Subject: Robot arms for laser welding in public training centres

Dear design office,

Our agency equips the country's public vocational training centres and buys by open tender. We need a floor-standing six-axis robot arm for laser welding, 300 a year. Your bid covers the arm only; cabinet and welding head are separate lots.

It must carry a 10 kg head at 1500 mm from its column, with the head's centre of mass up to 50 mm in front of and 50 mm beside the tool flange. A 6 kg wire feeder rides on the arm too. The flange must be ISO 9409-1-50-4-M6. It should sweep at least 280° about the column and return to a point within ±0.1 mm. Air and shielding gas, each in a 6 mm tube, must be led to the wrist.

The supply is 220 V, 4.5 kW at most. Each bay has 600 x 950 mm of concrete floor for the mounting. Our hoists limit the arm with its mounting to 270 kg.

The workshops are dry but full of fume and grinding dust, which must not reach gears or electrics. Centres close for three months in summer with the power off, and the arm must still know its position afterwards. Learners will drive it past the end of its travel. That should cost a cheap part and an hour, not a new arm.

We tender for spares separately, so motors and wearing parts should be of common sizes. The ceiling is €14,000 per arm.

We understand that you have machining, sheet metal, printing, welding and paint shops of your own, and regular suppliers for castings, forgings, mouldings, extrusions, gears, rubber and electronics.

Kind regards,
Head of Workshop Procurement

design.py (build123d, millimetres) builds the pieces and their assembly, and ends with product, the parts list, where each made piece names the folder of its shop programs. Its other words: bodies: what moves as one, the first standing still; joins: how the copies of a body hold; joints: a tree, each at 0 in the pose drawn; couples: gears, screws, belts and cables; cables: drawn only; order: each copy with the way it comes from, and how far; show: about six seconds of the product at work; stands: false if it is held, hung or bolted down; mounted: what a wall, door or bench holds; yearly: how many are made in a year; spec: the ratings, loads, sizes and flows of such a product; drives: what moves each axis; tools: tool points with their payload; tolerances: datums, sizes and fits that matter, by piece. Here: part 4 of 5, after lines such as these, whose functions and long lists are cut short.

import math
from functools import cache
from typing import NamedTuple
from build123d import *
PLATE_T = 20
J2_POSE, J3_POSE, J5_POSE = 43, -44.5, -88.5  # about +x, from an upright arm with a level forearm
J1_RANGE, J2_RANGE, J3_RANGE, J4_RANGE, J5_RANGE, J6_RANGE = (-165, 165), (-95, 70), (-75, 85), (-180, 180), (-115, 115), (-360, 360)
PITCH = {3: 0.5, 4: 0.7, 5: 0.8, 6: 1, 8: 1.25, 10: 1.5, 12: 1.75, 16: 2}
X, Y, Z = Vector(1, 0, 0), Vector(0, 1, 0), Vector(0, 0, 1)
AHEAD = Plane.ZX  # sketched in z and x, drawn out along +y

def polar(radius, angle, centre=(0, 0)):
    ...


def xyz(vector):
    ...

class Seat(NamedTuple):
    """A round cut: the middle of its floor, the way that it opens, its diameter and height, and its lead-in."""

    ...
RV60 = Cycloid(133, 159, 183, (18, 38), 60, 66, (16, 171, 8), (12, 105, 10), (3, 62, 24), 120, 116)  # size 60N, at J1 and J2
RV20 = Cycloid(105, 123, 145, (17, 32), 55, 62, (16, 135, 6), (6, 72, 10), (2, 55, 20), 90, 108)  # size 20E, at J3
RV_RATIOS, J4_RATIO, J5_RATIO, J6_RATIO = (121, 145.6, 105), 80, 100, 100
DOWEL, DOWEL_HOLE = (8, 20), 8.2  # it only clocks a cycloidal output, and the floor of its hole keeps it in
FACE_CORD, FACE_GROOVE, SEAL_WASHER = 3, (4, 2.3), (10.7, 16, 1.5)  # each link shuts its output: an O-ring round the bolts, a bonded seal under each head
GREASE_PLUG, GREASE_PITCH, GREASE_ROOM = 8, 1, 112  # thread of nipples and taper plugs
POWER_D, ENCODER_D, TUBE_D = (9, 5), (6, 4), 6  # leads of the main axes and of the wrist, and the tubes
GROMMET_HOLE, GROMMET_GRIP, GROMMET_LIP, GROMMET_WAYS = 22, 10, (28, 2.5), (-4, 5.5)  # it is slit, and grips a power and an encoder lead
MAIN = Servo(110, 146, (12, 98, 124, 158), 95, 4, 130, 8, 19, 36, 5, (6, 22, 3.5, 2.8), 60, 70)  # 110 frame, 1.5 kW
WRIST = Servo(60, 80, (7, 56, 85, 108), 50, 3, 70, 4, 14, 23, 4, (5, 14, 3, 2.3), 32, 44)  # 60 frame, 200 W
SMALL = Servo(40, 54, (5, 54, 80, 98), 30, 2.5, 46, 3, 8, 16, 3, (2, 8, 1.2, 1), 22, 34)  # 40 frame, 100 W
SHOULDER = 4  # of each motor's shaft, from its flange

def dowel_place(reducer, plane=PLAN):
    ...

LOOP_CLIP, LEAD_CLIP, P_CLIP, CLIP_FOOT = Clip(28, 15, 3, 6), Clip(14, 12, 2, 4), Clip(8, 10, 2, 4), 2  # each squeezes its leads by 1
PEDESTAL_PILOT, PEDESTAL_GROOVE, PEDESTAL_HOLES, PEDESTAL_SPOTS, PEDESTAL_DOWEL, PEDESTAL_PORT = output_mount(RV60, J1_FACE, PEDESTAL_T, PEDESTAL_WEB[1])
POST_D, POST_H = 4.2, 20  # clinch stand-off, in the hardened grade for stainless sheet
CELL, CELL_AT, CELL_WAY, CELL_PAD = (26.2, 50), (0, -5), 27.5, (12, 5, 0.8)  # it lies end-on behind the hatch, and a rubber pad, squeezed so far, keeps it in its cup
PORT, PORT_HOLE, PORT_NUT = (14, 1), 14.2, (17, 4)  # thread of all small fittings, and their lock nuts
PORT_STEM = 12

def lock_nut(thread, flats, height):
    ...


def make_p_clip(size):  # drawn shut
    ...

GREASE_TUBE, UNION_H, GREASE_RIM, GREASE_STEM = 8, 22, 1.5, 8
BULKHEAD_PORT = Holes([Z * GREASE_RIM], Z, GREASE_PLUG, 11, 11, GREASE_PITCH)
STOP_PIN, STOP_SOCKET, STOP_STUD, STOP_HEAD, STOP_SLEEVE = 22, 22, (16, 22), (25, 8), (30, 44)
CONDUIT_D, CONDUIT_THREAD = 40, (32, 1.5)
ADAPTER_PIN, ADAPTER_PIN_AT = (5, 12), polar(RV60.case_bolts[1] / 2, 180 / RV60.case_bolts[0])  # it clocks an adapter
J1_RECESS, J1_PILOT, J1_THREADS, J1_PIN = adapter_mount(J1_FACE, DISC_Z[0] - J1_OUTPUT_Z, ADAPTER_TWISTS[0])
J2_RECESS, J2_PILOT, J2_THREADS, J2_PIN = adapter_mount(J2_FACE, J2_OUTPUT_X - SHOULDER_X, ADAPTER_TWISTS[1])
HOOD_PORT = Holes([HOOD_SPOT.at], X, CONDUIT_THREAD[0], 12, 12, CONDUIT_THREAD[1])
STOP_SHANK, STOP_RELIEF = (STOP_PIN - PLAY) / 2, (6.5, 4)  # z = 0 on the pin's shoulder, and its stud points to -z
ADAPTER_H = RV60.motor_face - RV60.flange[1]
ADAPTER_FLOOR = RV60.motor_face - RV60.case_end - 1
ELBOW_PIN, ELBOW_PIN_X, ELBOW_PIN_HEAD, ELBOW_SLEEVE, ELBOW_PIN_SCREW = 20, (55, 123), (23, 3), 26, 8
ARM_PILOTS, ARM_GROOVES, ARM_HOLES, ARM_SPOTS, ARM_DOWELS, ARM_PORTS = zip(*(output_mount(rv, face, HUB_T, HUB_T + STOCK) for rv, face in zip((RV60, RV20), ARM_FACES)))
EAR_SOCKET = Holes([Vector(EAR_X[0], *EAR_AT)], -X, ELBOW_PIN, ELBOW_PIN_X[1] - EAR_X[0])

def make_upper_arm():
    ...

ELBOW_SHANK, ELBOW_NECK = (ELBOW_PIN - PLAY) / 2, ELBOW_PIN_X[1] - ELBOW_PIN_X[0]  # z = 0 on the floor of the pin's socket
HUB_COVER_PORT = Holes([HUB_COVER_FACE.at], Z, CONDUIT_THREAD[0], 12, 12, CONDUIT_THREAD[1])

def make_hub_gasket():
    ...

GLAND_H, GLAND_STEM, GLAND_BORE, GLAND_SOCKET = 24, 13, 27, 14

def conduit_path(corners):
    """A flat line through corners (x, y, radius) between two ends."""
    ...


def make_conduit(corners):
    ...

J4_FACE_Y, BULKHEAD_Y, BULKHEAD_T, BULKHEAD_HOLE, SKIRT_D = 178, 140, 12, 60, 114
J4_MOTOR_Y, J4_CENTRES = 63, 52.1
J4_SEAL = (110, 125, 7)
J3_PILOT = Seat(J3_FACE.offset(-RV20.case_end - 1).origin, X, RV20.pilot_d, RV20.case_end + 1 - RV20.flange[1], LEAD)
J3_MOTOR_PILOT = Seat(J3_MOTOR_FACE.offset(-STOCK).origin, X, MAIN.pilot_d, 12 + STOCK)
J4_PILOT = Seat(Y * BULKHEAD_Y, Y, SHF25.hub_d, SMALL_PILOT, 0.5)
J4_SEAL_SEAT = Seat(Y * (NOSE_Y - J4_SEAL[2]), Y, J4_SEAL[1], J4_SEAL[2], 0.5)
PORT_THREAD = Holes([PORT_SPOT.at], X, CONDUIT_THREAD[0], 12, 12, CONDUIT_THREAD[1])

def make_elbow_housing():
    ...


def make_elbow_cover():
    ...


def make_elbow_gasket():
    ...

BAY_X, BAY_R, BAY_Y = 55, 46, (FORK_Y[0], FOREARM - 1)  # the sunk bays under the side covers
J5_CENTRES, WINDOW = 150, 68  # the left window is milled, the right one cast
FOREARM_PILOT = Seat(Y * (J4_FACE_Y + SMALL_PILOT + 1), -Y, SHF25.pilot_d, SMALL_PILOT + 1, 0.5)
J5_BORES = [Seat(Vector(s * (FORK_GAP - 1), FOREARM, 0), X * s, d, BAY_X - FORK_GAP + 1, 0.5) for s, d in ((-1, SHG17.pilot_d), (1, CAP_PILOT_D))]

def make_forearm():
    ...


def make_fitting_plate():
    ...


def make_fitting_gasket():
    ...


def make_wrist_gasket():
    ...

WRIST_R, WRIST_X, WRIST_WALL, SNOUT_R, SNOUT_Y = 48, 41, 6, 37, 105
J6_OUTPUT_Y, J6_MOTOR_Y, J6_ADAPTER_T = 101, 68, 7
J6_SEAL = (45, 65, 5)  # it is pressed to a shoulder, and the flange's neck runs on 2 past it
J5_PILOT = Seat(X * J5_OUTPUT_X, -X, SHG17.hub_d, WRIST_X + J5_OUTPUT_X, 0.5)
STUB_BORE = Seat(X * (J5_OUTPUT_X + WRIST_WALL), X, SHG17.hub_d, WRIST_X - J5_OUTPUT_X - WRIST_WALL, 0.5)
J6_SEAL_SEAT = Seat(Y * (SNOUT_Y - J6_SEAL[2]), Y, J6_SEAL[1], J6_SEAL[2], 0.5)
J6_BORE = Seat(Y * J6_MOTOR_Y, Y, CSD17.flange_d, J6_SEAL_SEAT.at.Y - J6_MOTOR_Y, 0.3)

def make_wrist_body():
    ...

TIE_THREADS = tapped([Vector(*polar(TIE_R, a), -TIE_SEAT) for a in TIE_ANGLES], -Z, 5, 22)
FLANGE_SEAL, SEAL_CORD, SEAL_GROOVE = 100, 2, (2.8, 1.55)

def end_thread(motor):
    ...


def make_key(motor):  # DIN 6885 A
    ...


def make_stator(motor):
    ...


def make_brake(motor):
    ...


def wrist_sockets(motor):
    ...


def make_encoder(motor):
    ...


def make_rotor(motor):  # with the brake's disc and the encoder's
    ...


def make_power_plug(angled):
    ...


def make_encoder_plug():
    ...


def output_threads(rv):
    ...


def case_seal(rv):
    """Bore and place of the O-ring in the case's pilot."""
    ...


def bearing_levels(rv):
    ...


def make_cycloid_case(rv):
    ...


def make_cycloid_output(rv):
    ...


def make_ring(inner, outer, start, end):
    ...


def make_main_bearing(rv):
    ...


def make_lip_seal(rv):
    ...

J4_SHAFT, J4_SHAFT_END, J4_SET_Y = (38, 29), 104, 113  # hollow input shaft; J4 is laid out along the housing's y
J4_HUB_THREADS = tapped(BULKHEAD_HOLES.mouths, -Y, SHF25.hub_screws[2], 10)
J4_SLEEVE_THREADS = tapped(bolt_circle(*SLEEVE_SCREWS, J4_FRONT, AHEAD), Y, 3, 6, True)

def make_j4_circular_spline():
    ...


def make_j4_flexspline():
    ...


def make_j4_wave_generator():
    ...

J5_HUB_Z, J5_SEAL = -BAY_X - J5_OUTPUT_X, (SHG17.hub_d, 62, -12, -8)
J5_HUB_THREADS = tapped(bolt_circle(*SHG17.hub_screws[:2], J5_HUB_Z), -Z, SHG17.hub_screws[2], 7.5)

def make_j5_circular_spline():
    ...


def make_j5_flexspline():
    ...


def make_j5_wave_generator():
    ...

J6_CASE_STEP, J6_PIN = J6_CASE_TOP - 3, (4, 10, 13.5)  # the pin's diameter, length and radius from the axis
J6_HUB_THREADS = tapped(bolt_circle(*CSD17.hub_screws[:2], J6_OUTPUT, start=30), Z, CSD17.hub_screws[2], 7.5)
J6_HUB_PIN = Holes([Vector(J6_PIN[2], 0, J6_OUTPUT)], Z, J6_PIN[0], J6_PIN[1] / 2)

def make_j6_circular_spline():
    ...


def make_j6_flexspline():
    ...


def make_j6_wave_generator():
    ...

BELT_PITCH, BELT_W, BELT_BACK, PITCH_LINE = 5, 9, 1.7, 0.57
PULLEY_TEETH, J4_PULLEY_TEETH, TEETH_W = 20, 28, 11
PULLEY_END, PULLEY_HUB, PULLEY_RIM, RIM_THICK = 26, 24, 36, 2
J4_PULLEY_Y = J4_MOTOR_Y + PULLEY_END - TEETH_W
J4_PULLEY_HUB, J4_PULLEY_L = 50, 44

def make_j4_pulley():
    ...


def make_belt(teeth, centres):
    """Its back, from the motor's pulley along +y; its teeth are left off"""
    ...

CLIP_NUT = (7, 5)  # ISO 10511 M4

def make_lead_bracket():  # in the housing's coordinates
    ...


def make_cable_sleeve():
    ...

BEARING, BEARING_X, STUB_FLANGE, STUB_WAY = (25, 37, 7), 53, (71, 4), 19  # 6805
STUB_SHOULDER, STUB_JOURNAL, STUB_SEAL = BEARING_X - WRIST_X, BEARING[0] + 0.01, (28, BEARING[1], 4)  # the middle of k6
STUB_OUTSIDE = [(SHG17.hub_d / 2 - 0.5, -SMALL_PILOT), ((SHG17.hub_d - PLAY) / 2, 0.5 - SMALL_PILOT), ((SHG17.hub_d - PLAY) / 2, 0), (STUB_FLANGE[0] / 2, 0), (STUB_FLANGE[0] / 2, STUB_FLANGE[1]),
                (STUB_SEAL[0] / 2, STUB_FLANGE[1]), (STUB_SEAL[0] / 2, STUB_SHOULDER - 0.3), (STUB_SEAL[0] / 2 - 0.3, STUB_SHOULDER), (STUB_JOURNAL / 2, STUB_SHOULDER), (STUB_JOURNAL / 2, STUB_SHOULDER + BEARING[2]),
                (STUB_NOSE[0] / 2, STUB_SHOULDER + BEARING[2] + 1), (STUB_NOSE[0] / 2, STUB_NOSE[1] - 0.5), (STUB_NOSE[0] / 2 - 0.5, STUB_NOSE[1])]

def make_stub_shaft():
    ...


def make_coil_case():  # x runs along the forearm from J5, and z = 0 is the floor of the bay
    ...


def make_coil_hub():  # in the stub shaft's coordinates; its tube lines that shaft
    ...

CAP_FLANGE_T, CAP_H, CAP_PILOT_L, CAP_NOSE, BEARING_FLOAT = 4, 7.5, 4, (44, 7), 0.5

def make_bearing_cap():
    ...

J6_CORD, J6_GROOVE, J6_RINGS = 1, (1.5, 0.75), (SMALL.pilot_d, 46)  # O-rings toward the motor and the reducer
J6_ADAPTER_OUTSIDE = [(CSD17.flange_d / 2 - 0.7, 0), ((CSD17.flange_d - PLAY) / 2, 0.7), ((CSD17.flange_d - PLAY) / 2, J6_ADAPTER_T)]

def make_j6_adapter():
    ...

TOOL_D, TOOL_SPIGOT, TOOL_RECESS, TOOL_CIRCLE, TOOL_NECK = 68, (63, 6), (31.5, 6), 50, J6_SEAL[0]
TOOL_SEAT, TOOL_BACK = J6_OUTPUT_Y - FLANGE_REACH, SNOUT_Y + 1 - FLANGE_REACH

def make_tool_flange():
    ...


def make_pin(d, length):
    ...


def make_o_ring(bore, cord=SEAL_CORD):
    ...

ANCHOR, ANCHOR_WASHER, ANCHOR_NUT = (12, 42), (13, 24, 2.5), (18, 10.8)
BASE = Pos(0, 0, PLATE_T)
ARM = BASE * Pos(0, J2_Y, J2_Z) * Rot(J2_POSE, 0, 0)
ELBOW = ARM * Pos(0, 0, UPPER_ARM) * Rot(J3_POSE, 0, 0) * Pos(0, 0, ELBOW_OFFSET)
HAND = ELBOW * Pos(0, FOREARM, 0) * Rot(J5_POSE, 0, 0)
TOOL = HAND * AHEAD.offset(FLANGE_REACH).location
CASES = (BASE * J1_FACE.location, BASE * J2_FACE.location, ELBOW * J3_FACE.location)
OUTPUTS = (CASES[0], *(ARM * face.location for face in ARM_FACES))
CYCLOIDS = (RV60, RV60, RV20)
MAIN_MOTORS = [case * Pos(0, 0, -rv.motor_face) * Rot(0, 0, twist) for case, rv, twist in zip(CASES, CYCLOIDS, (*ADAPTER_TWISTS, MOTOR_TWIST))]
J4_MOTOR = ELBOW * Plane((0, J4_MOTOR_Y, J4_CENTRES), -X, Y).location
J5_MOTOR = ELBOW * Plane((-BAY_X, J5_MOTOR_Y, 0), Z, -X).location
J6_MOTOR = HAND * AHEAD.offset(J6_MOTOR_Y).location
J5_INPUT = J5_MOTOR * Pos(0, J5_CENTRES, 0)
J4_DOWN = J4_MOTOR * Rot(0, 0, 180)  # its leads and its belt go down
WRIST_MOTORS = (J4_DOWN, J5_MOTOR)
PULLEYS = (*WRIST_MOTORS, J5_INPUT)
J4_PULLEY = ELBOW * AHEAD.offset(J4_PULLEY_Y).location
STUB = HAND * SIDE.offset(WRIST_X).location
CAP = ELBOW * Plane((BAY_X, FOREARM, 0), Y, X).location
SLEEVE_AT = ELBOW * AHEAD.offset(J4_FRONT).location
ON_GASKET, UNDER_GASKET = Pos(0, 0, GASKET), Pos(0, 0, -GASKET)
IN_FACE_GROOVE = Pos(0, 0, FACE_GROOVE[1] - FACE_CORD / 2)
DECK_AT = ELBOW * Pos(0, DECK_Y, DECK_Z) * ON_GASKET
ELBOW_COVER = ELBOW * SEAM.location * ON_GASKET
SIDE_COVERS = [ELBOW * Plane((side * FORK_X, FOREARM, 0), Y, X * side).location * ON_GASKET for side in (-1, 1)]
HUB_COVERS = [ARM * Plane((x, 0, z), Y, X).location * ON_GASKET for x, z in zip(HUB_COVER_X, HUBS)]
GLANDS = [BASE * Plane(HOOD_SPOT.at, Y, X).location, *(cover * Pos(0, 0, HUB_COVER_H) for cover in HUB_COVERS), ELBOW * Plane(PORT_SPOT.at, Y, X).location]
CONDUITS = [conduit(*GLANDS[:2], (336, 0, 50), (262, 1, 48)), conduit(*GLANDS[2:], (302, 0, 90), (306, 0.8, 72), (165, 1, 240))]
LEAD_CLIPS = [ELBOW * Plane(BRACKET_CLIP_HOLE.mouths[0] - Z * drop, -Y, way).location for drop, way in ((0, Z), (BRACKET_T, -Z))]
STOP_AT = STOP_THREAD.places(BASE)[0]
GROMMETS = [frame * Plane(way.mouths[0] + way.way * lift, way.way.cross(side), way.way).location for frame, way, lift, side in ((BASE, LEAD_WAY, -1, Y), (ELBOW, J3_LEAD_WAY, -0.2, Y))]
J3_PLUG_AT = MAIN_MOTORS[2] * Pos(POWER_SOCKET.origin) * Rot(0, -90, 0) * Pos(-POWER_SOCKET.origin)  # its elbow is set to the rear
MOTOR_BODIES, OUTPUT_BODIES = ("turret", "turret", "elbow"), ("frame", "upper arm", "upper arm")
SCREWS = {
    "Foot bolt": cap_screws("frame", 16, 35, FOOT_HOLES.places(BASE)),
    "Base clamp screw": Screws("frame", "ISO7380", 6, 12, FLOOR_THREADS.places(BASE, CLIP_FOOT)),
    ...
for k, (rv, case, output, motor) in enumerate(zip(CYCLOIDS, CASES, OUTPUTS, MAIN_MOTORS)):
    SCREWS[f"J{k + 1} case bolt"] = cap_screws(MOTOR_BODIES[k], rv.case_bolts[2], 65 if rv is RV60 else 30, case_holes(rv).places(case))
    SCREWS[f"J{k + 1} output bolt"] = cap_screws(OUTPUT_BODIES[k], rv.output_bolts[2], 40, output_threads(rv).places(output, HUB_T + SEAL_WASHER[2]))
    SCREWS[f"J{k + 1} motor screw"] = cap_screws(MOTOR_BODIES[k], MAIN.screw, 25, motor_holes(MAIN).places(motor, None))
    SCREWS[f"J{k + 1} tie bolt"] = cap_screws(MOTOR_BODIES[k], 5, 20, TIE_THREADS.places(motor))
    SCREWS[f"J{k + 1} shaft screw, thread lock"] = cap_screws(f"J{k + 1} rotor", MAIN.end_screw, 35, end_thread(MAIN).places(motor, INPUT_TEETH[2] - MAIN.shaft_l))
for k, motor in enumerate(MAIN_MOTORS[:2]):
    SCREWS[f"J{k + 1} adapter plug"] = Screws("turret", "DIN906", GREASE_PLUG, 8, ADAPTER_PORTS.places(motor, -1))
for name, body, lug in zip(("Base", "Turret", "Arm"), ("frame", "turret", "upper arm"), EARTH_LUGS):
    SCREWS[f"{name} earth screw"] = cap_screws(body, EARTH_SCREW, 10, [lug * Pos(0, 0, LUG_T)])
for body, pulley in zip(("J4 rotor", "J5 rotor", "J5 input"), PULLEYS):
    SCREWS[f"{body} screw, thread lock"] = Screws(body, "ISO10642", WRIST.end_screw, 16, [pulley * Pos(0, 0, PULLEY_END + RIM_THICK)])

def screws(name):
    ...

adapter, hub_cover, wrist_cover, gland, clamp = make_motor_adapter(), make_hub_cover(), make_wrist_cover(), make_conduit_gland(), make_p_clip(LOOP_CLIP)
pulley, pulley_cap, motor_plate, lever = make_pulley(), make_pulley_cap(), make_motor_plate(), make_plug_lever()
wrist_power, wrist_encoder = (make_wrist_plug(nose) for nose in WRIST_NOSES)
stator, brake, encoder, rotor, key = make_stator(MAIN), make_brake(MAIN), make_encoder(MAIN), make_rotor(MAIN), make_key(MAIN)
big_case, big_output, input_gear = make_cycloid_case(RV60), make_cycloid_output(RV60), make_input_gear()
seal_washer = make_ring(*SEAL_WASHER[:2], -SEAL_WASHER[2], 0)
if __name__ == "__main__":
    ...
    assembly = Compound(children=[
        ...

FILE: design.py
        *[CASES[0] * Pos(0, 0, z) * make_main_bearing(RV60) for z in bearing_levels(RV60)],  # Size 60 main bearing
        CASES[0] * make_lip_seal(RV60),  # Size 60 lip seal-1
        MAIN_MOTORS[0] * input_gear,  # Size 60 input gear-1
        CASES[1] * big_case,  # Shoulder reducer case-1
        OUTPUTS[1] * big_output,  # Shoulder reducer output-1
        *[CASES[1] * Pos(0, 0, z) * make_main_bearing(RV60) for z in bearing_levels(RV60)],  # Shoulder main bearing
        CASES[1] * make_lip_seal(RV60),  # Shoulder lip seal-1
        MAIN_MOTORS[1] * input_gear,  # Shoulder input gear-1
        *[place * Pos(0, 0, case_seal(RV60)[1]) * make_o_ring(case_seal(RV60)[0]) for place in CASES[:2]],  # Size 60 O-ring
        CASES[2] * make_cycloid_case(RV20),  # Size 20 reducer case-1
        OUTPUTS[2] * make_cycloid_output(RV20),  # Size 20 reducer output-1
        *[CASES[2] * Pos(0, 0, z) * make_main_bearing(RV20) for z in bearing_levels(RV20)],  # Size 20 main bearing
        CASES[2] * make_lip_seal(RV20),  # Size 20 lip seal-1
        MAIN_MOTORS[2] * input_gear,  # Size 20 input gear-1
        CASES[2] * Pos(0, 0, case_seal(RV20)[1]) * make_o_ring(case_seal(RV20)[0]),  # Size 20 O-ring-1
        *[place * Pos(dowel_place(rv)[0] - Z * DOWEL[1] / 2) * make_pin(*DOWEL) for place, rv in zip(OUTPUTS, CYCLOIDS)],  # Dowel
        *[place * IN_FACE_GROOVE * make_o_ring(RV60.face_seal, FACE_CORD) for place in OUTPUTS[:2]],  # Size 60 output O-ring
        OUTPUTS[2] * IN_FACE_GROOVE * make_o_ring(RV20.face_seal, FACE_CORD),  # Size 20 output O-ring-1
        *[place * seal_washer for place in SCREWS["J1 output bolt"].places],  # J1 bonded seal
        *[place * seal_washer for place in SCREWS["J2 output bolt"].places],  # J2 bonded seal
        *[place * seal_washer for place in SCREWS["J3 output bolt"].places],  # J3 bonded seal
        *[place * stator for place in MAIN_MOTORS],  # Main motor stator
        *[place * brake for place in MAIN_MOTORS],  # Main motor brake
        *[place * encoder for place in MAIN_MOTORS],  # Main motor encoder
        *[place * rotor for place in MAIN_MOTORS],  # Main motor rotor
        *[place * key for place in MAIN_MOTORS],  # Main motor key
        *[place * Pos(0, 0, SEAL_CORD / 2 - SEAL_GROOVE[1]) * make_o_ring(FLANGE_SEAL) for place in MAIN_MOTORS],  # Motor O-ring
        *[place * make_power_plug(True) for place in (MAIN_MOTORS[0], J3_PLUG_AT)],  # Angled power plug
        MAIN_MOTORS[1] * make_power_plug(False),  # Straight power plug-1
        *[place * make_encoder_plug() for place in MAIN_MOTORS],  # Encoder plug
        ARM * make_upper_arm(),  # Upper arm-1
        *[place * hub_cover for place in HUB_COVERS],  # Hub cover
        *[place * gland for place in GLANDS],  # Conduit gland
        *[place * UNDER_GASKET * make_hub_gasket() for place in HUB_COVERS],  # Hub gasket
        CONDUITS[0][0] * make_conduit(CONDUITS[0][1]),  # Lower conduit-1
        CONDUITS[1][0] * make_conduit(CONDUITS[1][1]),  # Upper conduit-1
        ELBOW * make_elbow_housing(),  # Elbow housing-1
        ELBOW_COVER * make_elbow_cover(),  # Elbow cover-1
        ELBOW_COVER * UNDER_GASKET * make_elbow_gasket(),  # Elbow gasket-1
        ELBOW * AHEAD.offset(J4_SEAL_SEAT.at.Y).location * make_ring(*J4_SEAL[:2], 0, J4_SEAL[2]),  # J4 lip seal-1
        ELBOW * make_j4_circular_spline(),  # J4 circular spline-1
        ELBOW * make_j4_flexspline(),  # J4 flexspline-1
        ELBOW * make_j4_wave_generator(),  # J4 wave generator-1
        J4_PULLEY * make_j4_pulley(),  # J4 pulley-1
        J4_DOWN * make_belt(J4_PULLEY_TEETH, J4_CENTRES),  # J4 belt-1
        SLEEVE_AT * make_cable_sleeve(),  # Cable sleeve-1
        ELBOW * make_lead_bracket(),  # Lead bracket-1
        *[place * make_p_clip(LEAD_CLIP) for place in LEAD_CLIPS],  # Lead clip
        LEAD_CLIPS[1] * Pos(0, 0, CLIP_FOOT) * lock_nut(LEAD_CLIP.screw, *CLIP_NUT),  # Lead clip nut-1
        *[place * make_stator(WRIST) for place in WRIST_MOTORS],  # Wrist motor stator
        *[place * make_brake(WRIST) for place in WRIST_MOTORS],  # Wrist motor brake
        *[place * make_encoder(WRIST) for place in WRIST_MOTORS],  # Wrist motor encoder
        *[place * make_rotor(WRIST) for place in WRIST_MOTORS],  # Wrist motor rotor
        *[place * wrist_sockets(WRIST)[0] * wrist_power for place in WRIST_MOTORS],  # Wrist motor plug
        *[place * wrist_sockets(WRIST)[1] * wrist_encoder for place in WRIST_MOTORS],  # Wrist encoder plug
        *[place * motor_plate for place in (J4_MOTOR, J5_MOTOR)],  # Motor plate
        *[place * make_key(WRIST) for place in PULLEYS],  # Pulley key
        *[place * pulley for place in PULLEYS],  # Pulley
        *[place * Pos(0, 0, PULLEY_END) * pulley_cap for place in PULLEYS],  # Pulley cap
        ELBOW * make_forearm(),  # Forearm-1
        *[place * wrist_cover for place in SIDE_COVERS],  # Wrist cover
        DECK_AT * make_fitting_plate(),  # Fitting plate-1
        *[place * UNDER_GASKET * make_wrist_gasket() for place in SIDE_COVERS],  # Wrist gasket
        DECK_AT * UNDER_GASKET * make_fitting_gasket(),  # Fitting gasket-1
        J5_MOTOR * make_belt(PULLEY_TEETH, J5_CENTRES),  # J5 belt-1
        J5_INPUT * make_j5_circular_spline(),  # J5 circular spline-1
        HAND * Plane((-BAY_X, 0, 0), Z, -X).location * make_j5_flexspline(),  # J5 flexspline-1
        J5_INPUT * make_j5_wave_generator(),  # J5 wave generator-1
        J5_INPUT * make_ring(*J5_SEAL),  # J5 lip seal-1
        CAP * make_ring(*STUB_SEAL[:2], 0.5 - CAP_NOSE[1], 0.5 - CAP_NOSE[1] + STUB_SEAL[2]),  # Stub lip seal-1
        CAP * make_bearing_cap(),  # Bearing cap-1
        STUB * Pos(0, 0, STUB_SHOULDER) * make_ring(28.8, BEARING[1], 0, BEARING[2]),  # Wrist bearing outer ring-1
        STUB * Pos(0, 0, STUB_SHOULDER) * make_ring(BEARING[0], 28.8, 0, BEARING[2]),  # Wrist bearing inner ring-1
        STUB * make_stub_shaft(),  # Stub shaft-1
        CAP * make_coil_case(),  # Coil case-1
        STUB * make_coil_hub(),  # Coil hub-1
        HAND * make_wrist_body(),  # Wrist body-1
        J6_MOTOR * make_j6_adapter(),  # J6 adapter-1
        J6_MOTOR * make_stator(SMALL),  # J6 motor stator-1
        J6_MOTOR * make_brake(SMALL),  # J6 motor brake-1
        J6_MOTOR * make_encoder(SMALL),  # J6 motor encoder-1
        J6_MOTOR * make_rotor(SMALL),  # J6 motor rotor-1
        J6_MOTOR * wrist_sockets(SMALL)[0] * wrist_power,  # J6 motor plug-1
        J6_MOTOR * wrist_sockets(SMALL)[1] * wrist_encoder,  # J6 encoder plug-1
        J6_MOTOR * Pos(0, 0, J6_GROOVE[1] / 2) * make_o_ring(J6_RINGS[0], J6_CORD),  # J6 motor O-ring-1
        J6_MOTOR * Pos(0, 0, J6_ADAPTER_T - J6_GROOVE[1] / 2) * make_o_ring(J6_RINGS[1], J6_CORD),  # J6 reducer O-ring-1
        HAND * AHEAD.offset(SNOUT_Y).location * make_ring(*J6_SEAL[:2], -J6_SEAL[2], 0),  # J6 lip seal-1
        J6_HUB_PIN.places(J6_MOTOR, -J6_HUB_PIN.depth)[0] * make_pin(*J6_PIN[:2]),  # J6 dowel-1
        J6_MOTOR * make_key(SMALL),  # J6 key-1
        J6_MOTOR * make_j6_circular_spline(),  # J6 circular spline-1
        J6_MOTOR * make_j6_flexspline(),  # J6 flexspline-1
        J6_MOTOR * make_j6_wave_generator(),  # J6 wave generator-1
        TOOL * make_tool_flange(),  # Tool flange-1
        *[place * screw for place, screw in screws("Foot bolt")],  # Foot bolt
        *[place * screw for place, screw in screws("Base earth screw")],  # Base earth screw
        *[place * screw for place, screw in screws("Turret earth screw")],  # Turret earth screw
        *[place * screw for place, screw in screws("Arm earth screw")],  # Arm earth screw
        *[place * screw for place, screw in screws("Base clamp screw")],  # Base clamp screw
        *[place * screw for place, screw in screws("Turret clamp screw, thread lock")],  # Turret clamp screw, thread lock
        *[place * screw for place, screw in screws("Liner screw")],  # Liner screw
        *[place * screw for place, screw in screws("Stop pad screw, thread lock")],  # Stop pad screw, thread lock
        *[place * screw for place, screw in screws("Elbow pin screw, thread lock")],  # Elbow pin screw, thread lock
        *[place * screw for place, screw in screws("Clip screw")],  # Clip screw
        *[place * screw for place, screw in screws("Connector plate screw")],  # Connector plate screw
        *[place * screw for place, screw in screws("Plug screw")],  # Plug screw
        *[place * screw for place, screw in screws("Battery cover screw")],  # Battery cover screw
        *[place * screw for place, screw in screws("Board screw")],  # Board screw
        *[place * screw for place, screw in screws("J1 case bolt")],  # J1 case bolt
        *[place * screw for place, screw in screws("J1 output bolt")],  # J1 output bolt
        *[place * screw for place, screw in screws("J1 adapter plug")],  # J1 adapter plug
        *[place * screw for place, screw in screws("J1 motor screw")],  # J1 motor screw
        *[place * screw for place, screw in screws("J1 tie bolt")],  # J1 tie bolt
        *[place * screw for place, screw in screws("J1 shaft screw, thread lock")],  # J1 shaft screw, thread lock

        *[place * screw for place, screw in screws("J2 case bolt")],  # J2 case bolt
        *[place * screw for place, screw in screws("J2 output bolt")],  # J2 output bolt
        *[place * screw for place, screw in screws("J2 adapter plug")],  # J2 adapter plug
        *[place * screw for place, screw in screws("J2 motor screw")],  # J2 motor screw
        *[place * screw for place, screw in screws("J2 tie bolt")],  # J2 tie bolt
        *[place * screw for place, screw in screws("J2 shaft screw, thread lock")],  # J2 shaft screw, thread lock
        *[place * screw for place, screw in screws("J3 case bolt")],  # J3 case bolt
        *[place * screw for place, screw in screws("J3 output bolt")],  # J3 output bolt
        *[place * screw for place, screw in screws("J3 drain plug")],  # J3 drain plug
        *[place * screw for place, screw in screws("J3 motor screw")],  # J3 motor screw
        *[place * screw for place, screw in screws("J3 tie bolt")],  # J3 tie bolt
        *[place * screw for place, screw in screws("J3 shaft screw, thread lock")],  # J3 shaft screw, thread lock
        *[place * screw for place, screw in screws("Lower hub cover screw")],  # Lower hub cover screw
        *[place * screw for place, screw in screws("Upper hub cover screw")],  # Upper hub cover screw
        *[place * screw for place, screw in screws("Elbow cover screw")],  # Elbow cover screw
        *[place * screw for place, screw in screws("J4 hub screw")],  # J4 hub screw
        *[place * screw for place, screw in screws("J4 flange screw")],  # J4 flange screw
        *[place * screw for place, screw in screws("J4 set screw, thread lock")],  # J4 set screw, thread lock
        *[place * screw for place, screw in screws("J4 motor screw")],  # J4 motor screw
        *[place * screw for place, screw in screws("J4 plate screw, thread lock")],  # J4 plate screw, thread lock
        *[place * screw for place, screw in screws("Lead bracket screw, thread lock")],  # Lead bracket screw, thread lock
        *[place * screw for place, screw in screws("Lead clip screw")],  # Lead clip screw
        *[place * screw for place, screw in screws("J4 rotor screw, thread lock")],  # J4 rotor screw, thread lock
        *[place * screw for place, screw in screws("Sleeve screw")],  # Sleeve screw
        *[place * screw for place, screw in screws("J5 motor screw")],  # J5 motor screw
        *[place * screw for place, screw in screws("J5 plate screw, thread lock")],  # J5 plate screw, thread lock
        *[place * screw for place, screw in screws("J5 rotor screw, thread lock")],  # J5 rotor screw, thread lock
        *[place * screw for place, screw in screws("J5 input screw, thread lock")],  # J5 input screw, thread lock
        *[place * screw for place, screw in screws("J5 flange screw")],  # J5 flange screw
        *[place * screw for place, screw in screws("J5 hub screw")],  # J5 hub screw
        *[place * screw for place, screw in screws("Stub shaft screw")],  # Stub shaft screw
        *[place * screw for place, screw in screws("Bearing cap screw")],  # Bearing cap screw
        *[place * screw for place, screw in screws("Coil case screw, thread lock")],  # Coil case screw, thread lock
        *[place * screw for place, screw in screws("Left wrist cover screw")],  # Left wrist cover screw
        *[place * screw for place, screw in screws("Right wrist cover screw")],  # Right wrist cover screw
        *[place * screw for place, screw in screws("Fitting plate screw")],  # Fitting plate screw
        *[place * screw for place, screw in screws("Blanking screw")],  # Blanking screw
        *[place * screw for place, screw in screws("J6 motor screw")],  # J6 motor screw
        *[place * screw for place, screw in screws("J6 case screw")],  # J6 case screw
        *[place * screw for place, screw in screws("J6 shaft screw, thread lock")],  # J6 shaft screw, thread lock
        *[place * screw for place, screw in screws("Tool flange screw, thread lock")],  # Tool flange screw, thread lock
    ])


# ---------------------------------------------------------------- pieces
YELLOW, MOTOR_BLACK = "#e6c422 paint", "#121214 paint"
MAIN_MOTOR = "AC servo motor, 110 frame, 220 V 1.5 kW 5 N m 3000 rpm, 24 V brake 10 N m, 17-bit absolute encoder, short shaft 19 x 36 with lip seal, with plugs"
WRIST_MOTOR = "AC servo motor, 60 frame, 220 V 200 W 0.64 N m 3000 rpm, 24 V brake 1.3 N m, 17-bit absolute encoder, short shaft 14 x 23, with plugs"
SMALL_MOTOR = "AC servo motor, 40 frame, 220 V 100 W 0.32 N m 3000 rpm, 24 V brake 0.32 N m, 17-bit absolute encoder, short shaft 8 x 16 with lip seal, with plugs"
BIG_REDUCER, SHOULDER_REDUCER = (f"cycloidal reducer, size 60N, {ratio}:1, 600 N m, with angular contact main bearings" for ratio in RV_RATIOS[:2])
ELBOW_REDUCER = f"cycloidal reducer, size 20E, {RV_RATIOS[2]}:1, 167 N m, with angular contact main bearings"
J4_REDUCER = f"strain wave reducer, size 25, {J4_RATIO}:1, hollow shaft, with crossed roller bearing"
J5_REDUCER = f"strain wave reducer, size 17, {J5_RATIO}:1, input shaft, with crossed roller bearing and lip seal"
J6_REDUCER = f"strain wave reducer, size 17, {J6_RATIO}:1, flat, with crossed roller bearing"
CONNECTOR = "heavy-duty connector 10B, modular, 400 V, 9 crimp contacts of 40 A, 12 of 10 A and earth: housing with two levers and pin insert, hood with socket insert and M25 gland"
SIGNAL_CONNECTOR = "heavy-duty connector 10B, 42 crimp contacts of 10 A: housing with two levers and socket insert, hood with pin insert and M25 gland"
AIR_FITTING = "bulkhead push-in fitting for 6 mm tube, M14 x 1, with O-ring"
CONDUIT = f"corrugated conduit of {CONDUIT_D}, PA6, cut to {{:.0f}}"


def threads(*sets):
    return [thread for holes in sets for thread in holes.threads()]


def stud(d, pitch, start, end):
    return [{"male": True, "d": d, "pitch": pitch, "from": [0, 0, start], "to": [0, 0, end]}]


def nut(d, pitch, height):
    return [{**stud(d, pitch, 0, height)[0], "male": False}]


def made(folder, material, finish, *sets):
    return {"folder": folder, "material": material, "finish": finish, **({"threads": threads(*sets)} if sets else {})}


def bought(name, finish, grams, threads=None, material="steel"):
    return {"bought": name, "finish": finish, "material": material, "grams": grams, **({"threads": threads} if threads else {})}


def lip_seal(sizes, grams):
    return bought("radial shaft seal {} x {} x {}, NBR".format(*sizes), "black rubber", grams, material="rubber NBR")


def connector(name, housing, insert, hood_insert, lever, hood, gland):  # the housing's flange gasket is drawn as part of it
    return {housing: bought(name, "#77797c paint", 90, material="aluminium"), lever: bought(name, "zinc steel", 20), hood: bought(name, "#77797c paint", 140, material="aluminium"),
            gland: bought(name, "chrome", 70, material="brass"), **{part: bought(name, "light grey plastic", 55, material="PC") for part in (insert, hood_insert)}}


def size_60(name, case, output, bearing, seal, gear):
    return {case: bought(name, "steel", 2600), output: bought(name, "steel", 5450, threads(output_threads(RV60))), bearing: bought(name, "steel", 300),
            seal: bought(name, "black rubber", 30, material="rubber NBR"), gear: bought(name, "steel", 220)}


PIECES = {
    "Floor plate": made("floor_plate", "mild steel S235", "blackened steel"),
    "Base": made("base", "cast iron", YELLOW),
    "Connector plate": made("connector_plate", "stainless steel 304", "stainless steel"),
    "Battery cover": made("battery_cover", "stainless steel 304", "stainless steel"),
    "Battery board": made("battery_board", "FR4", "green plastic"),
    "Cell cup": made("cell_cup", "PA12", "white plastic"),
    "Turret": made("turret", "cast iron", YELLOW, HOOD_PORT),
    "Motor adapter": made("motor_adapter", "aluminium 6061-T6", "black anodised aluminium"),
    "Upper arm": made("upper_arm", "ductile iron", YELLOW),
    "Hub cover": made("hub_cover", "aluminium A356", YELLOW, HUB_COVER_PORT),
    **{f"Loop {part}": made(f"loop_{part}", "PP", "white plastic") for part in ("liner", "wall", "shelf")},
    "Stop pin": {**made("stop_pin", "structural steel S355", "blackened steel"), "threads": stud(STOP_STUD[0], PITCH[STOP_STUD[0]], -STOP_RELIEF[1], -STOP_STUD[1])},
    "Stop pad": made("stop_pad", "aluminium 1050-H14", "aluminium"),
    "Waist lip": made("waist_lip", "rubber NBR", "black rubber"),
    "Elbow stop pin": made("elbow_pin", "structural steel S355", "blackened steel"),
    **{f"{cover} gasket": made(f"{cover.lower()}_gasket", "rubber NBR", "black rubber") for cover in ("Connector", "Battery", "Hub", "Elbow", "Wrist", "Fitting")},
    "Elbow housing": made("elbow_housing", "aluminium A356", YELLOW, PORT_THREAD),
    "Elbow cover": made("elbow_cover", "aluminium A356", YELLOW),
    "J4 pulley": made("j4_pulley", "aluminium 6061-T6", "aluminium"),
    "Cable sleeve": made("cable_sleeve", "acetal (POM)", "white plastic"),
    "Lead bracket": made("lead_bracket", "steel DC01", "zinc steel"),
    "Motor plate": made("motor_plate", "mild steel S235", "blackened steel"),
    "Pulley": made("pulley", "aluminium 6061-T6", "aluminium"),
    "Pulley cap": made("pulley_cap", "aluminium 6061-T6", "aluminium"),
    "Forearm": made("forearm", "aluminium A356", YELLOW),
    "Wrist cover": made("wrist_cover", "aluminium A356", YELLOW),
    "Fitting plate": made("fitting_plate", "aluminium 6061-T6", YELLOW),
    "Bearing cap": made("bearing_cap", "aluminium 6061-T6", "aluminium"),
    "Stub shaft": made("stub_shaft", "steel C45", "blackened steel"),
    "Coil case": made("coil_case", "PA12", "white plastic"),
    "Coil hub": made("coil_hub", "PA12", "white plastic"),
    "Wrist body": made("wrist_body", "aluminium A356", YELLOW),
    "J6 adapter": made("j6_adapter", "steel C45", "blackened steel"),
    "Tool flange": made("tool_flange", "steel C45", "blackened steel"),
    "Floor anchor": bought("floor anchor M12", "zinc steel", 40, stud(ANCHOR[0], PITCH[ANCHOR[0]], ANCHOR[1], PLATE_T - 5)),
    "Anchor washer": {"bought": "ISO7089 M12"},
    "Anchor nut": {"bought": "ISO4032 M12"},
    "Lead clip nut": {"bought": f"ISO10511 M{LEAD_CLIP.screw}"},
    "Stand-off": {"bought": f"STANDOFF M3x{POST_H}"},
    "Cell": bought("primary lithium cell ER26500, size C, 3.6 V 8.5 Ah, with PTC protection, leads and an XH plug", "#5a3d8a plastic", 55),
    "Cell pad": bought("self-adhesive rubber bumper {} x {}".format(*CELL_PAD), "black rubber", 0.7, material="rubber NBR"),
    **connector(CONNECTOR, "Plug housing", "Plug insert", "Hood insert", "Plug lever", "Plug hood", "Plug gland"),
    **connector(SIGNAL_CONNECTOR, "Signal plug housing", "Signal plug insert", "Signal hood insert", "Signal plug lever", "Signal plug hood", "Signal plug gland"),
    "Air fitting": bought(AIR_FITTING, "chrome", 25, stud(*PORT, 0, -PORT_STEM), "brass"),
    "Release ring": bought(AIR_FITTING, "#2038c8 plastic", 1, material="acetal (POM)"),
    "Gas coupler": bought("bulkhead quick-coupler plug for 6 mm tube, M14 x 1, with O-ring", "chrome", 40, stud(*PORT, 0, -PORT_STEM), "brass"),
    "User socket": bought("round panel socket, M14 x 1 with O-ring, for the brake release box, 24 V 2 A", "#4d5a48 paint", 15, stud(*PORT, 0, -PORT_STEM), "zinc"),
    "Grease bulkhead": bought(f"bulkhead union M14 x 1 with O-ring, tapped M8 x 1, for {GREASE_TUBE} mm tube", "chrome", 12, stud(*PORT, 0, -PORT_STEM) + threads(BULKHEAD_PORT), "brass"),
    "Blanking plug": bought("blanking plug M8 x 1", "black plastic", 2, stud(GREASE_PLUG, GREASE_PITCH, 0, -GREASE_STEM), "PA6"),
    "Grease union": bought(f"compression union M8 x 1 for {GREASE_TUBE} mm tube", "brass", 20, stud(GREASE_PLUG, GREASE_PITCH, 0, -GREASE_STEM), "brass"),
    "Grease nipple": bought("grease nipple DIN 71412 A M8 x 1", "zinc steel", 4, stud(GREASE_PLUG, GREASE_PITCH, 0, -5.5)),
    "Port nut": bought("lock nut M14 x 1", "chrome", 4, nut(*PORT, PORT_NUT[1]), "brass"),
    **{name: bought(f"rubber-lined P-clip DIN 3016, {clip.bore} x {clip.width}", "zinc steel", grams) for name, clip, grams in (("Harness clamp", LOOP_CLIP, 20), ("Lead clip", LEAD_CLIP, 8), ("P-clip", P_CLIP, 4))},
    "Earth lug": bought("toothed ring terminal M6", "zinc steel", 2, material="brass"),
    "Grommet": bought(f"slit rubber grommet for a hole of {GROMMET_HOLE}, for leads of {POWER_D[0]} and {ENCODER_D[0]}", "black rubber", 4, material="rubber NBR"),
    "Stop sleeve": bought(f"polyurethane tube {STOP_PIN} x {STOP_SLEEVE[0]}, 90 Shore A, cut to {STOP_SLEEVE[1]}", "#c98a1e plastic", 17, material="TPU"),
    "Elbow stop sleeve": bought(f"polyurethane tube {ELBOW_PIN} x {ELBOW_SLEEVE}, 90 Shore A, cut to {ELBOW_NECK - EAR_SOCKET.depth}", "#c98a1e plastic", 11, material="TPU"),
    **size_60(BIG_REDUCER, "Size 60 reducer case", "Size 60 reducer output", "Size 60 main bearing", "Size 60 lip seal", "Size 60 input gear"),
    **size_60(SHOULDER_REDUCER, "Shoulder reducer case", "Shoulder reducer output", "Shoulder main bearing", "Shoulder lip seal", "Shoulder input gear"),
    "Size 60 O-ring": {"bought": f"ORING {case_seal(RV60)[0]}x{SEAL_CORD}"},
    "Size 20 reducer case": bought(ELBOW_REDUCER, "steel", 1250),
    "Size 20 reducer output": bought(ELBOW_REDUCER, "steel", 2770, threads(output_threads(RV20))),
    "Size 20 main bearing": bought(ELBOW_REDUCER, "steel", 220),
    "Size 20 lip seal": bought(ELBOW_REDUCER, "black rubber", 20, material="rubber NBR"),
    "Size 20 input gear": bought(ELBOW_REDUCER, "steel", 220),
    "Size 20 O-ring": {"bought": f"ORING {case_seal(RV20)[0]}x{SEAL_CORD}"},
    **{f"Size {size} output O-ring": {"bought": f"ORING {rv.face_seal}x{FACE_CORD}"} for size, rv in ((60, RV60), (20, RV20))},
    **{f"J{axis} bonded seal": bought("self-centring bonded seal washer M10, {} x {} x {}, steel with an NBR lip".format(*SEAL_WASHER), "zinc steel", 1.2) for axis in (1, 2, 3)},
    "Dowel": {"bought": "ISO2338 {}x{}".format(*DOWEL)},
    "Adapter pin": {"bought": "ISO2338 {}x{}".format(*ADAPTER_PIN)},
    "J6 dowel": {"bought": "ISO2338 {}x{}".format(*J6_PIN)},
    "Main motor stator": bought(MAIN_MOTOR, MOTOR_BLACK, 3300, threads(TIE_THREADS)),
    "Main motor brake": bought(MAIN_MOTOR, MOTOR_BLACK, 900),
    "Main motor encoder": bought(MAIN_MOTOR, MOTOR_BLACK, 200, material="aluminium"),
    "Main motor rotor": bought(MAIN_MOTOR, "steel", 1500, threads(end_thread(MAIN))),
    "Main motor key": bought("parallel key DIN 6885 A 6 x 6 x 22", "steel", 6),
    "Motor O-ring": {"bought": f"ORING {FLANGE_SEAL}x{SEAL_CORD}"},
    "Angled power plug": bought(MAIN_MOTOR, MOTOR_BLACK, 80, material="aluminium"),
    "Straight power plug": bought(MAIN_MOTOR, "#7d8558 paint", 70, material="aluminium"),
    "Encoder plug": bought(MAIN_MOTOR, "chrome", 30, material="zinc"),
    "Conduit gland": bought(f"swivel conduit gland M32 x 1.5 with seal and strain relief, for corrugated conduit of {CONDUIT_D}", "black plastic", 22, stud(*CONDUIT_THREAD, 0, -GLAND_STEM), "PA6"),
    **{f"{name} conduit": {**bought(CONDUIT.format(length), "black plastic", round(0.16 * length), material="PA6"), "flexible": True}
       for name, (_, corners) in zip(("Lower", "Upper"), CONDUITS) for length in [conduit_path(corners).length]},
    "J4 lip seal": lip_seal(J4_SEAL, 25),
    "Stub lip seal": lip_seal(STUB_SEAL, 3),
    "J6 lip seal": lip_seal(J6_SEAL, 12),
    "J5 lip seal": bought(J5_REDUCER, "black rubber", 3, material="rubber NBR"),
    "J6 motor O-ring": {"bought": f"ORING {J6_RINGS[0]}x{J6_CORD}"},
    "J6 reducer O-ring": {"bought": f"ORING {J6_RINGS[1]}x{J6_CORD}"},
    "J4 circular spline": bought(J4_REDUCER, "steel", 600, threads(J4_HUB_THREADS)),
    "J4 flexspline": bought(J4_REDUCER, "steel", 520, threads(J4_SLEEVE_THREADS)),
    "J4 wave generator": bought(J4_REDUCER, "steel", 380),
    "J4 belt": bought(f"toothed belt 225-5M-{BELT_W}", "black rubber", 8, material="rubber CR"),
    "J5 belt": bought(f"toothed belt 400-5M-{BELT_W}", "black rubber", 14, material="rubber CR"),
    "Wrist motor stator": bought(WRIST_MOTOR, MOTOR_BLACK, 640),
    "Wrist motor brake": bought(WRIST_MOTOR, MOTOR_BLACK, 380),
    "Wrist motor encoder": bought(WRIST_MOTOR, "black plastic", 50, material="PBT-GF30"),
    "Wrist motor rotor": bought(WRIST_MOTOR, "steel", 280, threads(end_thread(WRIST))),
    "Wrist motor plug": bought(WRIST_MOTOR, "black plastic", 3, material="PBT-GF30"),
    "Wrist encoder plug": bought(WRIST_MOTOR, "light grey plastic", 3, material="PBT-GF30"),
    "Pulley key": bought("parallel key DIN 6885 A 5 x 5 x 14", "steel", 3),
    "J5 circular spline": bought(J5_REDUCER, "steel", 380),
    "J5 flexspline": bought(J5_REDUCER, "steel", 210, threads(J5_HUB_THREADS)),
    "J5 wave generator": bought(J5_REDUCER, "steel", 100, threads(end_thread(WRIST))),
    "Wrist bearing outer ring": {"bought": "BEARING 6805"},
    "Wrist bearing inner ring": {"bought": "BEARING 6805"},
    "J6 motor stator": bought(SMALL_MOTOR, MOTOR_BLACK, 300),
    "J6 motor brake": bought(SMALL_MOTOR, MOTOR_BLACK, 170),
    "J6 motor encoder": bought(SMALL_MOTOR, "black plastic", 30, material="PBT-GF30"),
    "J6 motor rotor": bought(SMALL_MOTOR, "steel", 120, threads(end_thread(SMALL))),
    "J6 motor plug": bought(SMALL_MOTOR, "black plastic", 3, material="PBT-GF30"),
    "J6 encoder plug": bought(SMALL_MOTOR, "light grey plastic", 3, material="PBT-GF30"),
    "J6 key": bought("parallel key DIN 6885 A 2 x 2 x 8", "steel", 0.25),
    "J6 circular spline": bought(J6_REDUCER, "steel", 250),
    "J6 flexspline": bought(J6_REDUCER, "steel", 130, threads(J6_HUB_THREADS)),
    "J6 wave generator": bought(J6_REDUCER, "steel", 70),
    **{name: {"bought": f"{use.standard} M{use.size}x{use.length}"} for name, use in SCREWS.items() if use.standard != "DIN906"},
    **{name: bought("taper plug DIN 906 M8 x 1", "zinc steel", 2, stud(use.size, GREASE_PITCH, 0, -use.length)) for name, use in SCREWS.items() if use.standard == "DIN906"},
}
for name in ("Foot bolt", "Blanking screw", "J1 motor screw", "J2 motor screw", "J3 motor screw"):
    PIECES[name]["finish"] = "blackened steel"
for name in ("Connector plate screw", "Battery cover screw", "J1 tie bolt", "J2 tie bolt", "J3 tie bolt"):
    PIECES[name]["finish"] = "zinc steel"
for name in ("Elbow cover screw", "Left wrist cover screw", "Right wrist cover screw", "Fitting plate screw"):  # their heads are touched up after assembly
    PIECES[name]["finish"] = YELLOW


# ---------------------------------------------------------------- bodies and joints
def copies(name, *numbers):
    """Names of copies: those with these numbers, or all screws of that name."""
    return [f"{name}-{n}" for n in numbers or range(1, len(SCREWS[name].places) + 1)]


def each(number, *names):
    return [f"{name}-{number}" for name in names]


def both(*names):
    return each(1, *names) + each(2, *names)


def point(frame, at=(0, 0, 0)):
    return xyz((frame * Pos(Vector(at))).position)


def heading(frame, way):
    return [round(c, 6) for c in ((frame * Pos(Vector(way))).position - frame.position).normalized()]


def motor_case(kind, n):
    return each(n, f"{kind} motor stator", f"{kind} motor brake", f"{kind} motor encoder")


def wrist_plugs(kind, n):
    return each(n, f"{kind} motor plug", f"{kind} encoder plug")


def cycloid(axis):
    """The copies of one cycloidal reducer: case, bearings, seal and O-ring; output; input gear."""
    kind = ("Size 60", "Shoulder", "Size 20")[axis - 1]
    o_ring = f"Size 60 O-ring-{axis}" if axis < 3 else "Size 20 O-ring-1"
    return [f"{kind} reducer case-1", *copies(f"{kind} main bearing", 1, 2), f"{kind} lip seal-1", o_ring], f"{kind} reducer output-1", f"{kind} input gear-1"


def output_seals(axis):
    """The O-ring of one cycloidal output, and the bonded seals of its bolts."""
    o_ring = f"Size 60 output O-ring-{axis}" if axis < 3 else "Size 20 output O-ring-1"
    return [o_ring, *copies(f"J{axis} bonded seal", *range(1, CYCLOIDS[axis - 1].output_bolts[0] + 1))]


POWER_PLUGS = {1: "Angled power plug-1", 2: "Straight power plug-1", 3: "Angled power plug-2"}


def main_drive(axis):
    return [*cycloid(axis)[0], *motor_case("Main", axis), *each(axis, "Motor O-ring", "Encoder plug"), POWER_PLUGS[axis]]


BODIES = {
    "frame": [],
    "turret": [*each(1, "Turret", "Waist lip", "Stop pin", "Stop sleeve", "Conduit gland", "Lower conduit", "Grommet"), "Earth lug-2", *copies("Harness clamp", 3, 4), *both("Stop pad", "Motor adapter", "Adapter pin"),
               *main_drive(1), *main_drive(2)],
    "upper arm": ["Upper arm-1", "Earth lug-3", cycloid(2)[1], cycloid(3)[1], *output_seals(2), *output_seals(3), *copies("Dowel", 2, 3), *copies("Conduit gland", 2, 3), *both("Hub cover", "Hub gasket", "Grease nipple"),
                  *each(1, "Elbow stop pin", "Elbow stop sleeve")],
    "elbow": [*each(1, "Elbow housing", "Elbow cover", "Elbow gasket", "Upper conduit", "J4 circular spline", "J4 lip seal", "J4 belt", "Motor plate"), "Conduit gland-4", "Grommet-2", *main_drive(3),
              *motor_case("Wrist", 1), *wrist_plugs("Wrist", 1), *each(1, "Lead bracket", "Lead clip nut"), *both("Lead clip")],
    "forearm": [*each(1, "Forearm", "J4 flexspline", "Cable sleeve", "Fitting plate", "Fitting gasket", "J5 belt", "J5 circular spline", "J5 lip seal", "Bearing cap", "Coil case", "Stub lip seal", "Wrist bearing outer ring"),
                *both("Wrist cover", "Wrist gasket", "P-clip"), *copies("Port nut", 5, 6), *each(2, "Motor plate", "Air fitting", "Release ring", "Gas coupler"), *motor_case("Wrist", 2), *wrist_plugs("Wrist", 2)],
    "wrist": [*each(1, "Wrist body", "J5 flexspline", "Stub shaft", "Coil hub", "Wrist bearing inner ring", "J6 adapter", "J6 circular spline", "J6 motor O-ring", "J6 reducer O-ring", "J6 lip seal"),
              *motor_case("J6", 1), *wrist_plugs("J6", 1)],
    "flange": each(1, "Tool flange", "J6 flexspline", "J6 dowel"),
    **{f"J{axis} rotor": [*each(axis, "Main motor rotor", "Main motor key"), cycloid(axis)[2]] for axis in (1, 2, 3)},
    "J4 rotor": each(1, "Wrist motor rotor", "Pulley key", "Pulley", "Pulley cap"),
    "J4 input": each(1, "J4 wave generator", "J4 pulley"),
    "J5 rotor": each(2, "Wrist motor rotor", "Pulley key", "Pulley", "Pulley cap"),
    "J5 input": ["J5 wave generator-1", *each(3, "Pulley key", "Pulley", "Pulley cap")],
    "J6 rotor": each(1, "J6 motor rotor", "J6 key", "J6 wave generator"),
}
for name, use in SCREWS.items():
    BODIES[use.body] += copies(name)


def hinge(name, on, moves, frame, way, limits=None, pose=0):
    return {"name": name, "type": "hinge", "on": on, "moves": moves, "at": point(frame), "axis": heading(frame, way), **({"range": [end - pose for end in limits]} if limits else {})}


JOINTS = [
    hinge("J1", "frame", "turret", CASES[0], -Z, J1_RANGE),
    hinge("J2", "turret", "upper arm", CASES[1], Z, J2_RANGE, J2_POSE),
    hinge("J3", "upper arm", "elbow", CASES[2], Z, J3_RANGE, J3_POSE),
    hinge("J4", "elbow", "forearm", ELBOW * Pos(0, J4_FACE_Y, 0), Y, J4_RANGE),
    hinge("J5", "forearm", "wrist", HAND, X, J5_RANGE, J5_POSE),
    hinge("J6", "wrist", "flange", TOOL, Z, J6_RANGE),
    *(hinge(f"J{k + 1} motor", MOTOR_BODIES[k], f"J{k + 1} rotor", motor, Z) for k, motor in enumerate(MAIN_MOTORS)),
    hinge("J4 input", "elbow", "J4 input", J4_PULLEY, Z),
    hinge("J4 motor", "elbow", "J4 rotor", J4_MOTOR, Z),
    hinge("J5 input", "forearm", "J5 input", J5_INPUT, Z),
    hinge("J5 motor", "forearm", "J5 rotor", J5_MOTOR, Z),
    hinge("J6 motor", "wrist", "J6 rotor", J6_MOTOR, Z),
]
COUPLES = [
    *({"follows": f"J{axis} motor", "drive": f"J{axis}", "ratio": way * RV_RATIOS[axis - 1], "between": [cycloid(axis)[2], cycloid(axis)[1]], "unit": True} for axis, way in ((1, 1), (2, 1), (3, -1))),
    {"follows": "J4 input", "drive": "J4", "ratio": -J4_RATIO, "between": ["J4 wave generator-1", "J4 flexspline-1"], "unit": True},
    {"follows": "J4 motor", "drive": "J4 input", "between": ["Pulley-1", "J4 pulley-1"], "belt": "J4 belt-1"},
    {"follows": "J5 input", "drive": "J5", "ratio": J5_RATIO, "between": ["J5 wave generator-1", "J5 flexspline-1"], "unit": True},
    {"follows": "J5 motor", "drive": "J5 input", "between": ["Pulley-2", "Pulley-3"], "belt": "J5 belt-1"},
    {"follows": "J6 motor", "drive": "J6", "ratio": -J6_RATIO, "between": ["J6 wave generator-1", "J6 flexspline-1"], "unit": True},
]


def drive(joint, kind, n, rated, peak, speed):
    return {"joint": joint, "by": each(n, f"{kind} motor stator", f"{kind} motor rotor"), "rated": rated, "peak": peak, "speed": speed, "brake": True}


# Torques are the motor's through its gearing (80% in a cycloid, 60 to 65% in a strain wave), or the reducer's rating if that is less; the amplifiers limit the peak.
# Stretched level with 10 kg, J2 holds 460 N m, and 520 with a wire feeder of 6 kg on the elbow; 1.5 kW through 145.6 to 1 give it 555.
# At full joint speed the motors run over their rated 3000 rpm: 3290, 3590 and 3900 of 4000 at most (197 V of back EMF on the 220 V rail); 4670, 4500 and 5620 of 6000.
# J1, J2 and J3 have stops 1.5 to 2 degrees past their ranges; only the controller limits J4 to J6.
DRIVES = [
    drive("J1", "Main", 1, 480, 1400, 163), drive("J2", "Main", 2, 555, 1400, 148), drive("J3", "Main", 3, 167, 412, 223),
    drive("J4", "Wrist", 1, 45, 135, 250), drive("J5", "Wrist", 2, 31, 70, 270), drive("J6", "J6", 1, 16, 37, 337),
]
JOINS = [
    ["Grommet-1", "Turret-1", "snap"],
    ["Grommet-2", "Elbow housing-1", "snap"],
    ["Cell pad-1", "Battery cover-1", "glue"],
    ["Waist lip-1", "Turret-1", "glue"],
    *(["Loop wall-1", part, "weld"] for part in each(1, "Loop liner", "Loop shelf")),  # with hot air and rod
    ["Lower conduit-1", "Conduit gland-1", "snap"],
    ["Upper conduit-1", "Conduit gland-4", "snap"],
    ["Coil hub-1", "Stub shaft-1", "snap"],
    *([f"{plug} lever-{n}", f"{plug} {part}-1", "snap"] for plug in ("Plug", "Signal plug") for n in (1, 2) for part in ("housing", "hood")),
    ["J4 lip seal-1", "Elbow housing-1", "press"],
    ["Stub lip seal-1", "Bearing cap-1", "press"],
    ["J6 lip seal-1", "Wrist body-1", "press"],
    ["J6 dowel-1", "J6 flexspline-1", "press"],
    *([pin, "Turret-1", "press"] for pin in both("Adapter pin")),
    *([f"Dowel-{axis}", cycloid(axis)[1], "press"] for axis in (1, 2, 3)),  # m6 in H7 is only snug, and the link shuts them in
    *([post, "Connector plate-1", "press"] for post in copies("Stand-off", 1, 2, 3, 4)),
    ["Wrist bearing inner ring-1", "Stub shaft-1", "press"],
]


def pilots(*seats):
    """Seats that centre a reducer, a motor, a seal or a pulley."""
    return {"features": [{"at": xyz(Plane(seat.at, z_dir=seat.way).from_local_coords((*polar(seat.d / 2, 135), seat.height - min(seat.height / 2, 3)))), "size": "H7"} for seat in seats]}


TOLERANCES = {
    "Base": pilots(PEDESTAL_PILOT),
    "Turret": pilots(J1_PILOT, J2_PILOT),
    "Motor adapter": pilots(Seat(Vector(), Z, MAIN.pilot_d, 12), Seat(Z * ADAPTER_FLOOR, Z, RV60.pilot_d, ADAPTER_H - ADAPTER_FLOOR)),
    "Upper arm": pilots(*ARM_PILOTS),
    "Elbow housing": pilots(J3_PILOT, J3_MOTOR_PILOT, J4_PILOT, J4_SEAL_SEAT),
    "Forearm": pilots(FOREARM_PILOT, *J5_BORES),
    "Wrist body": pilots(J5_PILOT, STUB_BORE, J6_BORE, J6_SEAL_SEAT),
    "J6 adapter": {"features": [*pilots(Seat(Vector(), Z, SMALL.pilot_d, J6_ADAPTER_T))["features"], {"at": [J6_ADAPTER_OUTSIDE[-1][0], 0, 4], "size": "h6"}]},
    "Pulley": pilots(Seat(Z * SHOULDER, Z, WRIST.shaft_d, PULLEY_END - SHOULDER)),
    "J4 pulley": pilots(Seat(Z * (J4_SHAFT_END - J4_PULLEY_Y), Z, J4_SHAFT[0], J4_PULLEY_L + J4_PULLEY_Y - J4_SHAFT_END)),
    "Stub shaft": {"features": [{"at": [STUB_JOURNAL / 2, 0, STUB_SHOULDER + 3], "size": "js6", "ra": 0.8}, {"at": [STUB_OUTSIDE[1][0], 0, -1], "size": "h6"}]},
    "Bearing cap": {"features": [{"at": [BEARING[1] / 2, 0, 1], "size": "H7", "ra": 1.6}]},
    "Tool flange": {"features": [{"at": [TOOL_RECESS[0] / 2, 0, -3], "size": "H7"}, {"at": [TOOL_SPIGOT[0] / 2, 0, -3], "size": "h8"}, {"at": [TOOL_NECK / 2, 0, TOOL_SEAT], "size": "h9", "ra": 0.8}]},
}


# ---------------------------------------------------------------- order of assembly
def put(what, frame, way, travel):
    return {"put": [what] if isinstance(what, str) else what, "from": heading(frame, way), "travel": travel}


def thread_in(what, frame, *moves):
    """Several straight moves, from its place outward."""
    return {"put": [what], "path": [xyz(Vector(point(frame, move)) - frame.position) for move in moves]}


def start(*what):
    return {"put": list(what)}


def screw_in(*names):
    return [put(copies(name), SCREWS[name].places[0], Z, SCREWS[name].length + 10) for name in names]


def group(name, *steps):
    return {"group": name, "steps": list(steps)}


def main_drive_groups(axis):
    (*case, o_ring), output, gear = cycloid(axis)
    reducer, motor = CASES[axis - 1], MAIN_MOTORS[axis - 1]
    return [
        group(f"J{axis} reducer", start(*case, output), {"put": [o_ring], "in_place": "opened"}, put(f"Dowel-{axis}", reducer, Z, 30)),
        group(f"J{axis} motor", start(*motor_case("Main", axis), f"Main motor rotor-{axis}"), *screw_in(f"J{axis} tie bolt"),  # the tie bolts come fitted
              put(f"Motor O-ring-{axis}", motor, Z, 50),
              put(f"Main motor key-{axis}", motor, X, 20), put(gear, motor, Z, 50), *screw_in(f"J{axis} shaft screw, thread lock")),
    ]


def lay_o_ring(axis):  # grease holds it in its groove
    return put(output_seals(axis)[0], OUTPUTS[axis - 1], -Z, 20)


def bolt_output(axis):  # the bonded seals cling to their bolts, and go in with them
    return [put(output_seals(axis)[1:], OUTPUTS[axis - 1], Z, 20), *screw_in(f"J{axis} output bolt")]


def plug_in(axis):
    return put([POWER_PLUGS[axis], f"Encoder plug-{axis}"], MAIN_MOTORS[axis - 1], -Y, 15)


def fit_pulley(n):
    return [thread_in(f"Pulley key-{n}", PULLEYS[n - 1], 4 * X, 30 * Z), put(f"Pulley-{n}", PULLEYS[n - 1], Z, 30)]


def fit_cap(n, shaft):
    return [put(f"Pulley cap-{n}", PULLEYS[n - 1], Z, 10), *screw_in(f"{shaft} screw, thread lock")]


def fit_belt(axis):  # it is slid sideways onto its pulleys (at J4 it goes in hanging on the motor's), and drawn tight in the plate's slots
    return {"put": [f"{axis} belt-1"], "in_place": "wound"}

def wrist_motor_group(n, *more):
    axis, motor = f"J{n + 3}", WRIST_MOTORS[n - 1]
    return group(f"{axis} motor", start(*motor_case("Wrist", n), f"Wrist motor rotor-{n}"), put(wrist_plugs("Wrist", n), motor, -Z, 10),
                 put(f"Motor plate-{n}", motor, Z, 30), *screw_in(f"{axis} motor screw"), *fit_pulley(n), *more)


ORDER = [
    *main_drive_groups(1), *main_drive_groups(2), *main_drive_groups(3), wrist_motor_group(1, *fit_cap(1, "J4 rotor")), wrist_motor_group(2),
    # The loom is made up and tested on the bench, with crimped contacts on its ends; their plug bodies are clipped on once a lead is through its glands and grommets.
    group("stop pin", start("Stop pin-1"), put("Stop sleeve-1", STOP_AT, -Z, 100)),
    group("turret", start("Turret-1"), put("@stop pin", STOP_AT, Z, 60), put("Waist lip-1", BASE, -Z, 30), put(both("Stop pad"), BASE, X, 20), *screw_in("Stop pad screw, thread lock"),
          put("Conduit gland-1", BASE, X, 20), put("Grommet-1", GROMMETS[0], Z, 25), put("Adapter pin-1", CASES[0], Z, 50), put("Adapter pin-2", CASES[1], Z, 90),
          # The loom goes up the riser here, and is clamped and earthed under the disc.
          put([*copies("Harness clamp", 3, 4), "Earth lug-2"], BASE, -Z, 30), *screw_in("Turret clamp screw, thread lock", "Turret earth screw"),
          *(step for axis, case in zip((1, 2), CASES) for step in (
              put(f"Motor adapter-{axis}", case, Z, 130), put(f"@J{axis} reducer", case, Z, 70), *screw_in(f"J{axis} case bolt", f"J{axis} adapter plug"),
              put(f"@J{axis} motor", case, -Z, 260), *screw_in(f"J{axis} motor screw"), plug_in(axis)))),
    group("trough", start("Loop liner-1"), put("Loop wall-1", BASE, Z, 20), put("Loop shelf-1", BASE, Z, 60)),
    # While the turret hangs over the open drum, the loop is laid in the trough, clamped and earthed, and the grease tube is led out to the box.
    group("waist", start("Base-1"), put([*both("Harness clamp"), "Earth lug-1"], BASE, Z, 250), *screw_in("Base earth screw"), put("@trough", BASE, Z, 250), *screw_in("Liner screw", "Base clamp screw"),
          lay_o_ring(1), put("@turret", BASE, Z, 120), *bolt_output(1), put("Grease union-1", BASE, -Z, 30)),  # the base stands on a trestle, open below
    # The leads of J6 are plugged in before the motor goes into the wrist body, and are drawn out through its side.
    group("J6 motor", start(*motor_case("J6", 1), "J6 motor rotor-1"), put(wrist_plugs("J6", 1), J6_MOTOR, -Z, 10), put("J6 motor O-ring-1", J6_MOTOR, Z, 30), put("J6 adapter-1", J6_MOTOR, Z, 30),
          *screw_in("J6 motor screw"), put("J6 reducer O-ring-1", J6_MOTOR, Z, 20), put("J6 key-1", J6_MOTOR, X, 8), put("J6 wave generator-1", J6_MOTOR, Z, 20), *screw_in("J6 shaft screw, thread lock")),
    group("J6 reducer", start(*each(1, "J6 circular spline", "J6 flexspline")), put("J6 dowel-1", J6_MOTOR, Z, 15)),
    group("bearing cap", start("Bearing cap-1"), put(each(1, "Wrist bearing inner ring", "Wrist bearing outer ring"), CAP, -Z, 20), put("Stub lip seal-1", CAP, -Z, 10)),
    group("J5 reducer", start(*each(1, "J5 circular spline", "J5 flexspline", "J5 wave generator", "J5 lip seal")), *fit_pulley(3)),
    group("J4 reducer", start(*each(1, "J4 circular spline", "J4 flexspline", "J4 wave generator")), put("J4 pulley-1", ELBOW, -Y, 30),
          *(put(name, place, Z, 10) for name, place in zip(copies("J4 set screw, thread lock"), SCREWS["J4 set screw, thread lock"].places)), put("Cable sleeve-1", ELBOW, Y, 120), *screw_in("Sleeve screw")),
    group("fitting plate", start("Fitting plate-1"), put(each(2, "Air fitting", "Release ring"), DECK_AT, Z, 20), put("Gas coupler-2", DECK_AT, Z, 20), put(copies("Port nut", 5, 6), DECK_AT, -Z, 15)),
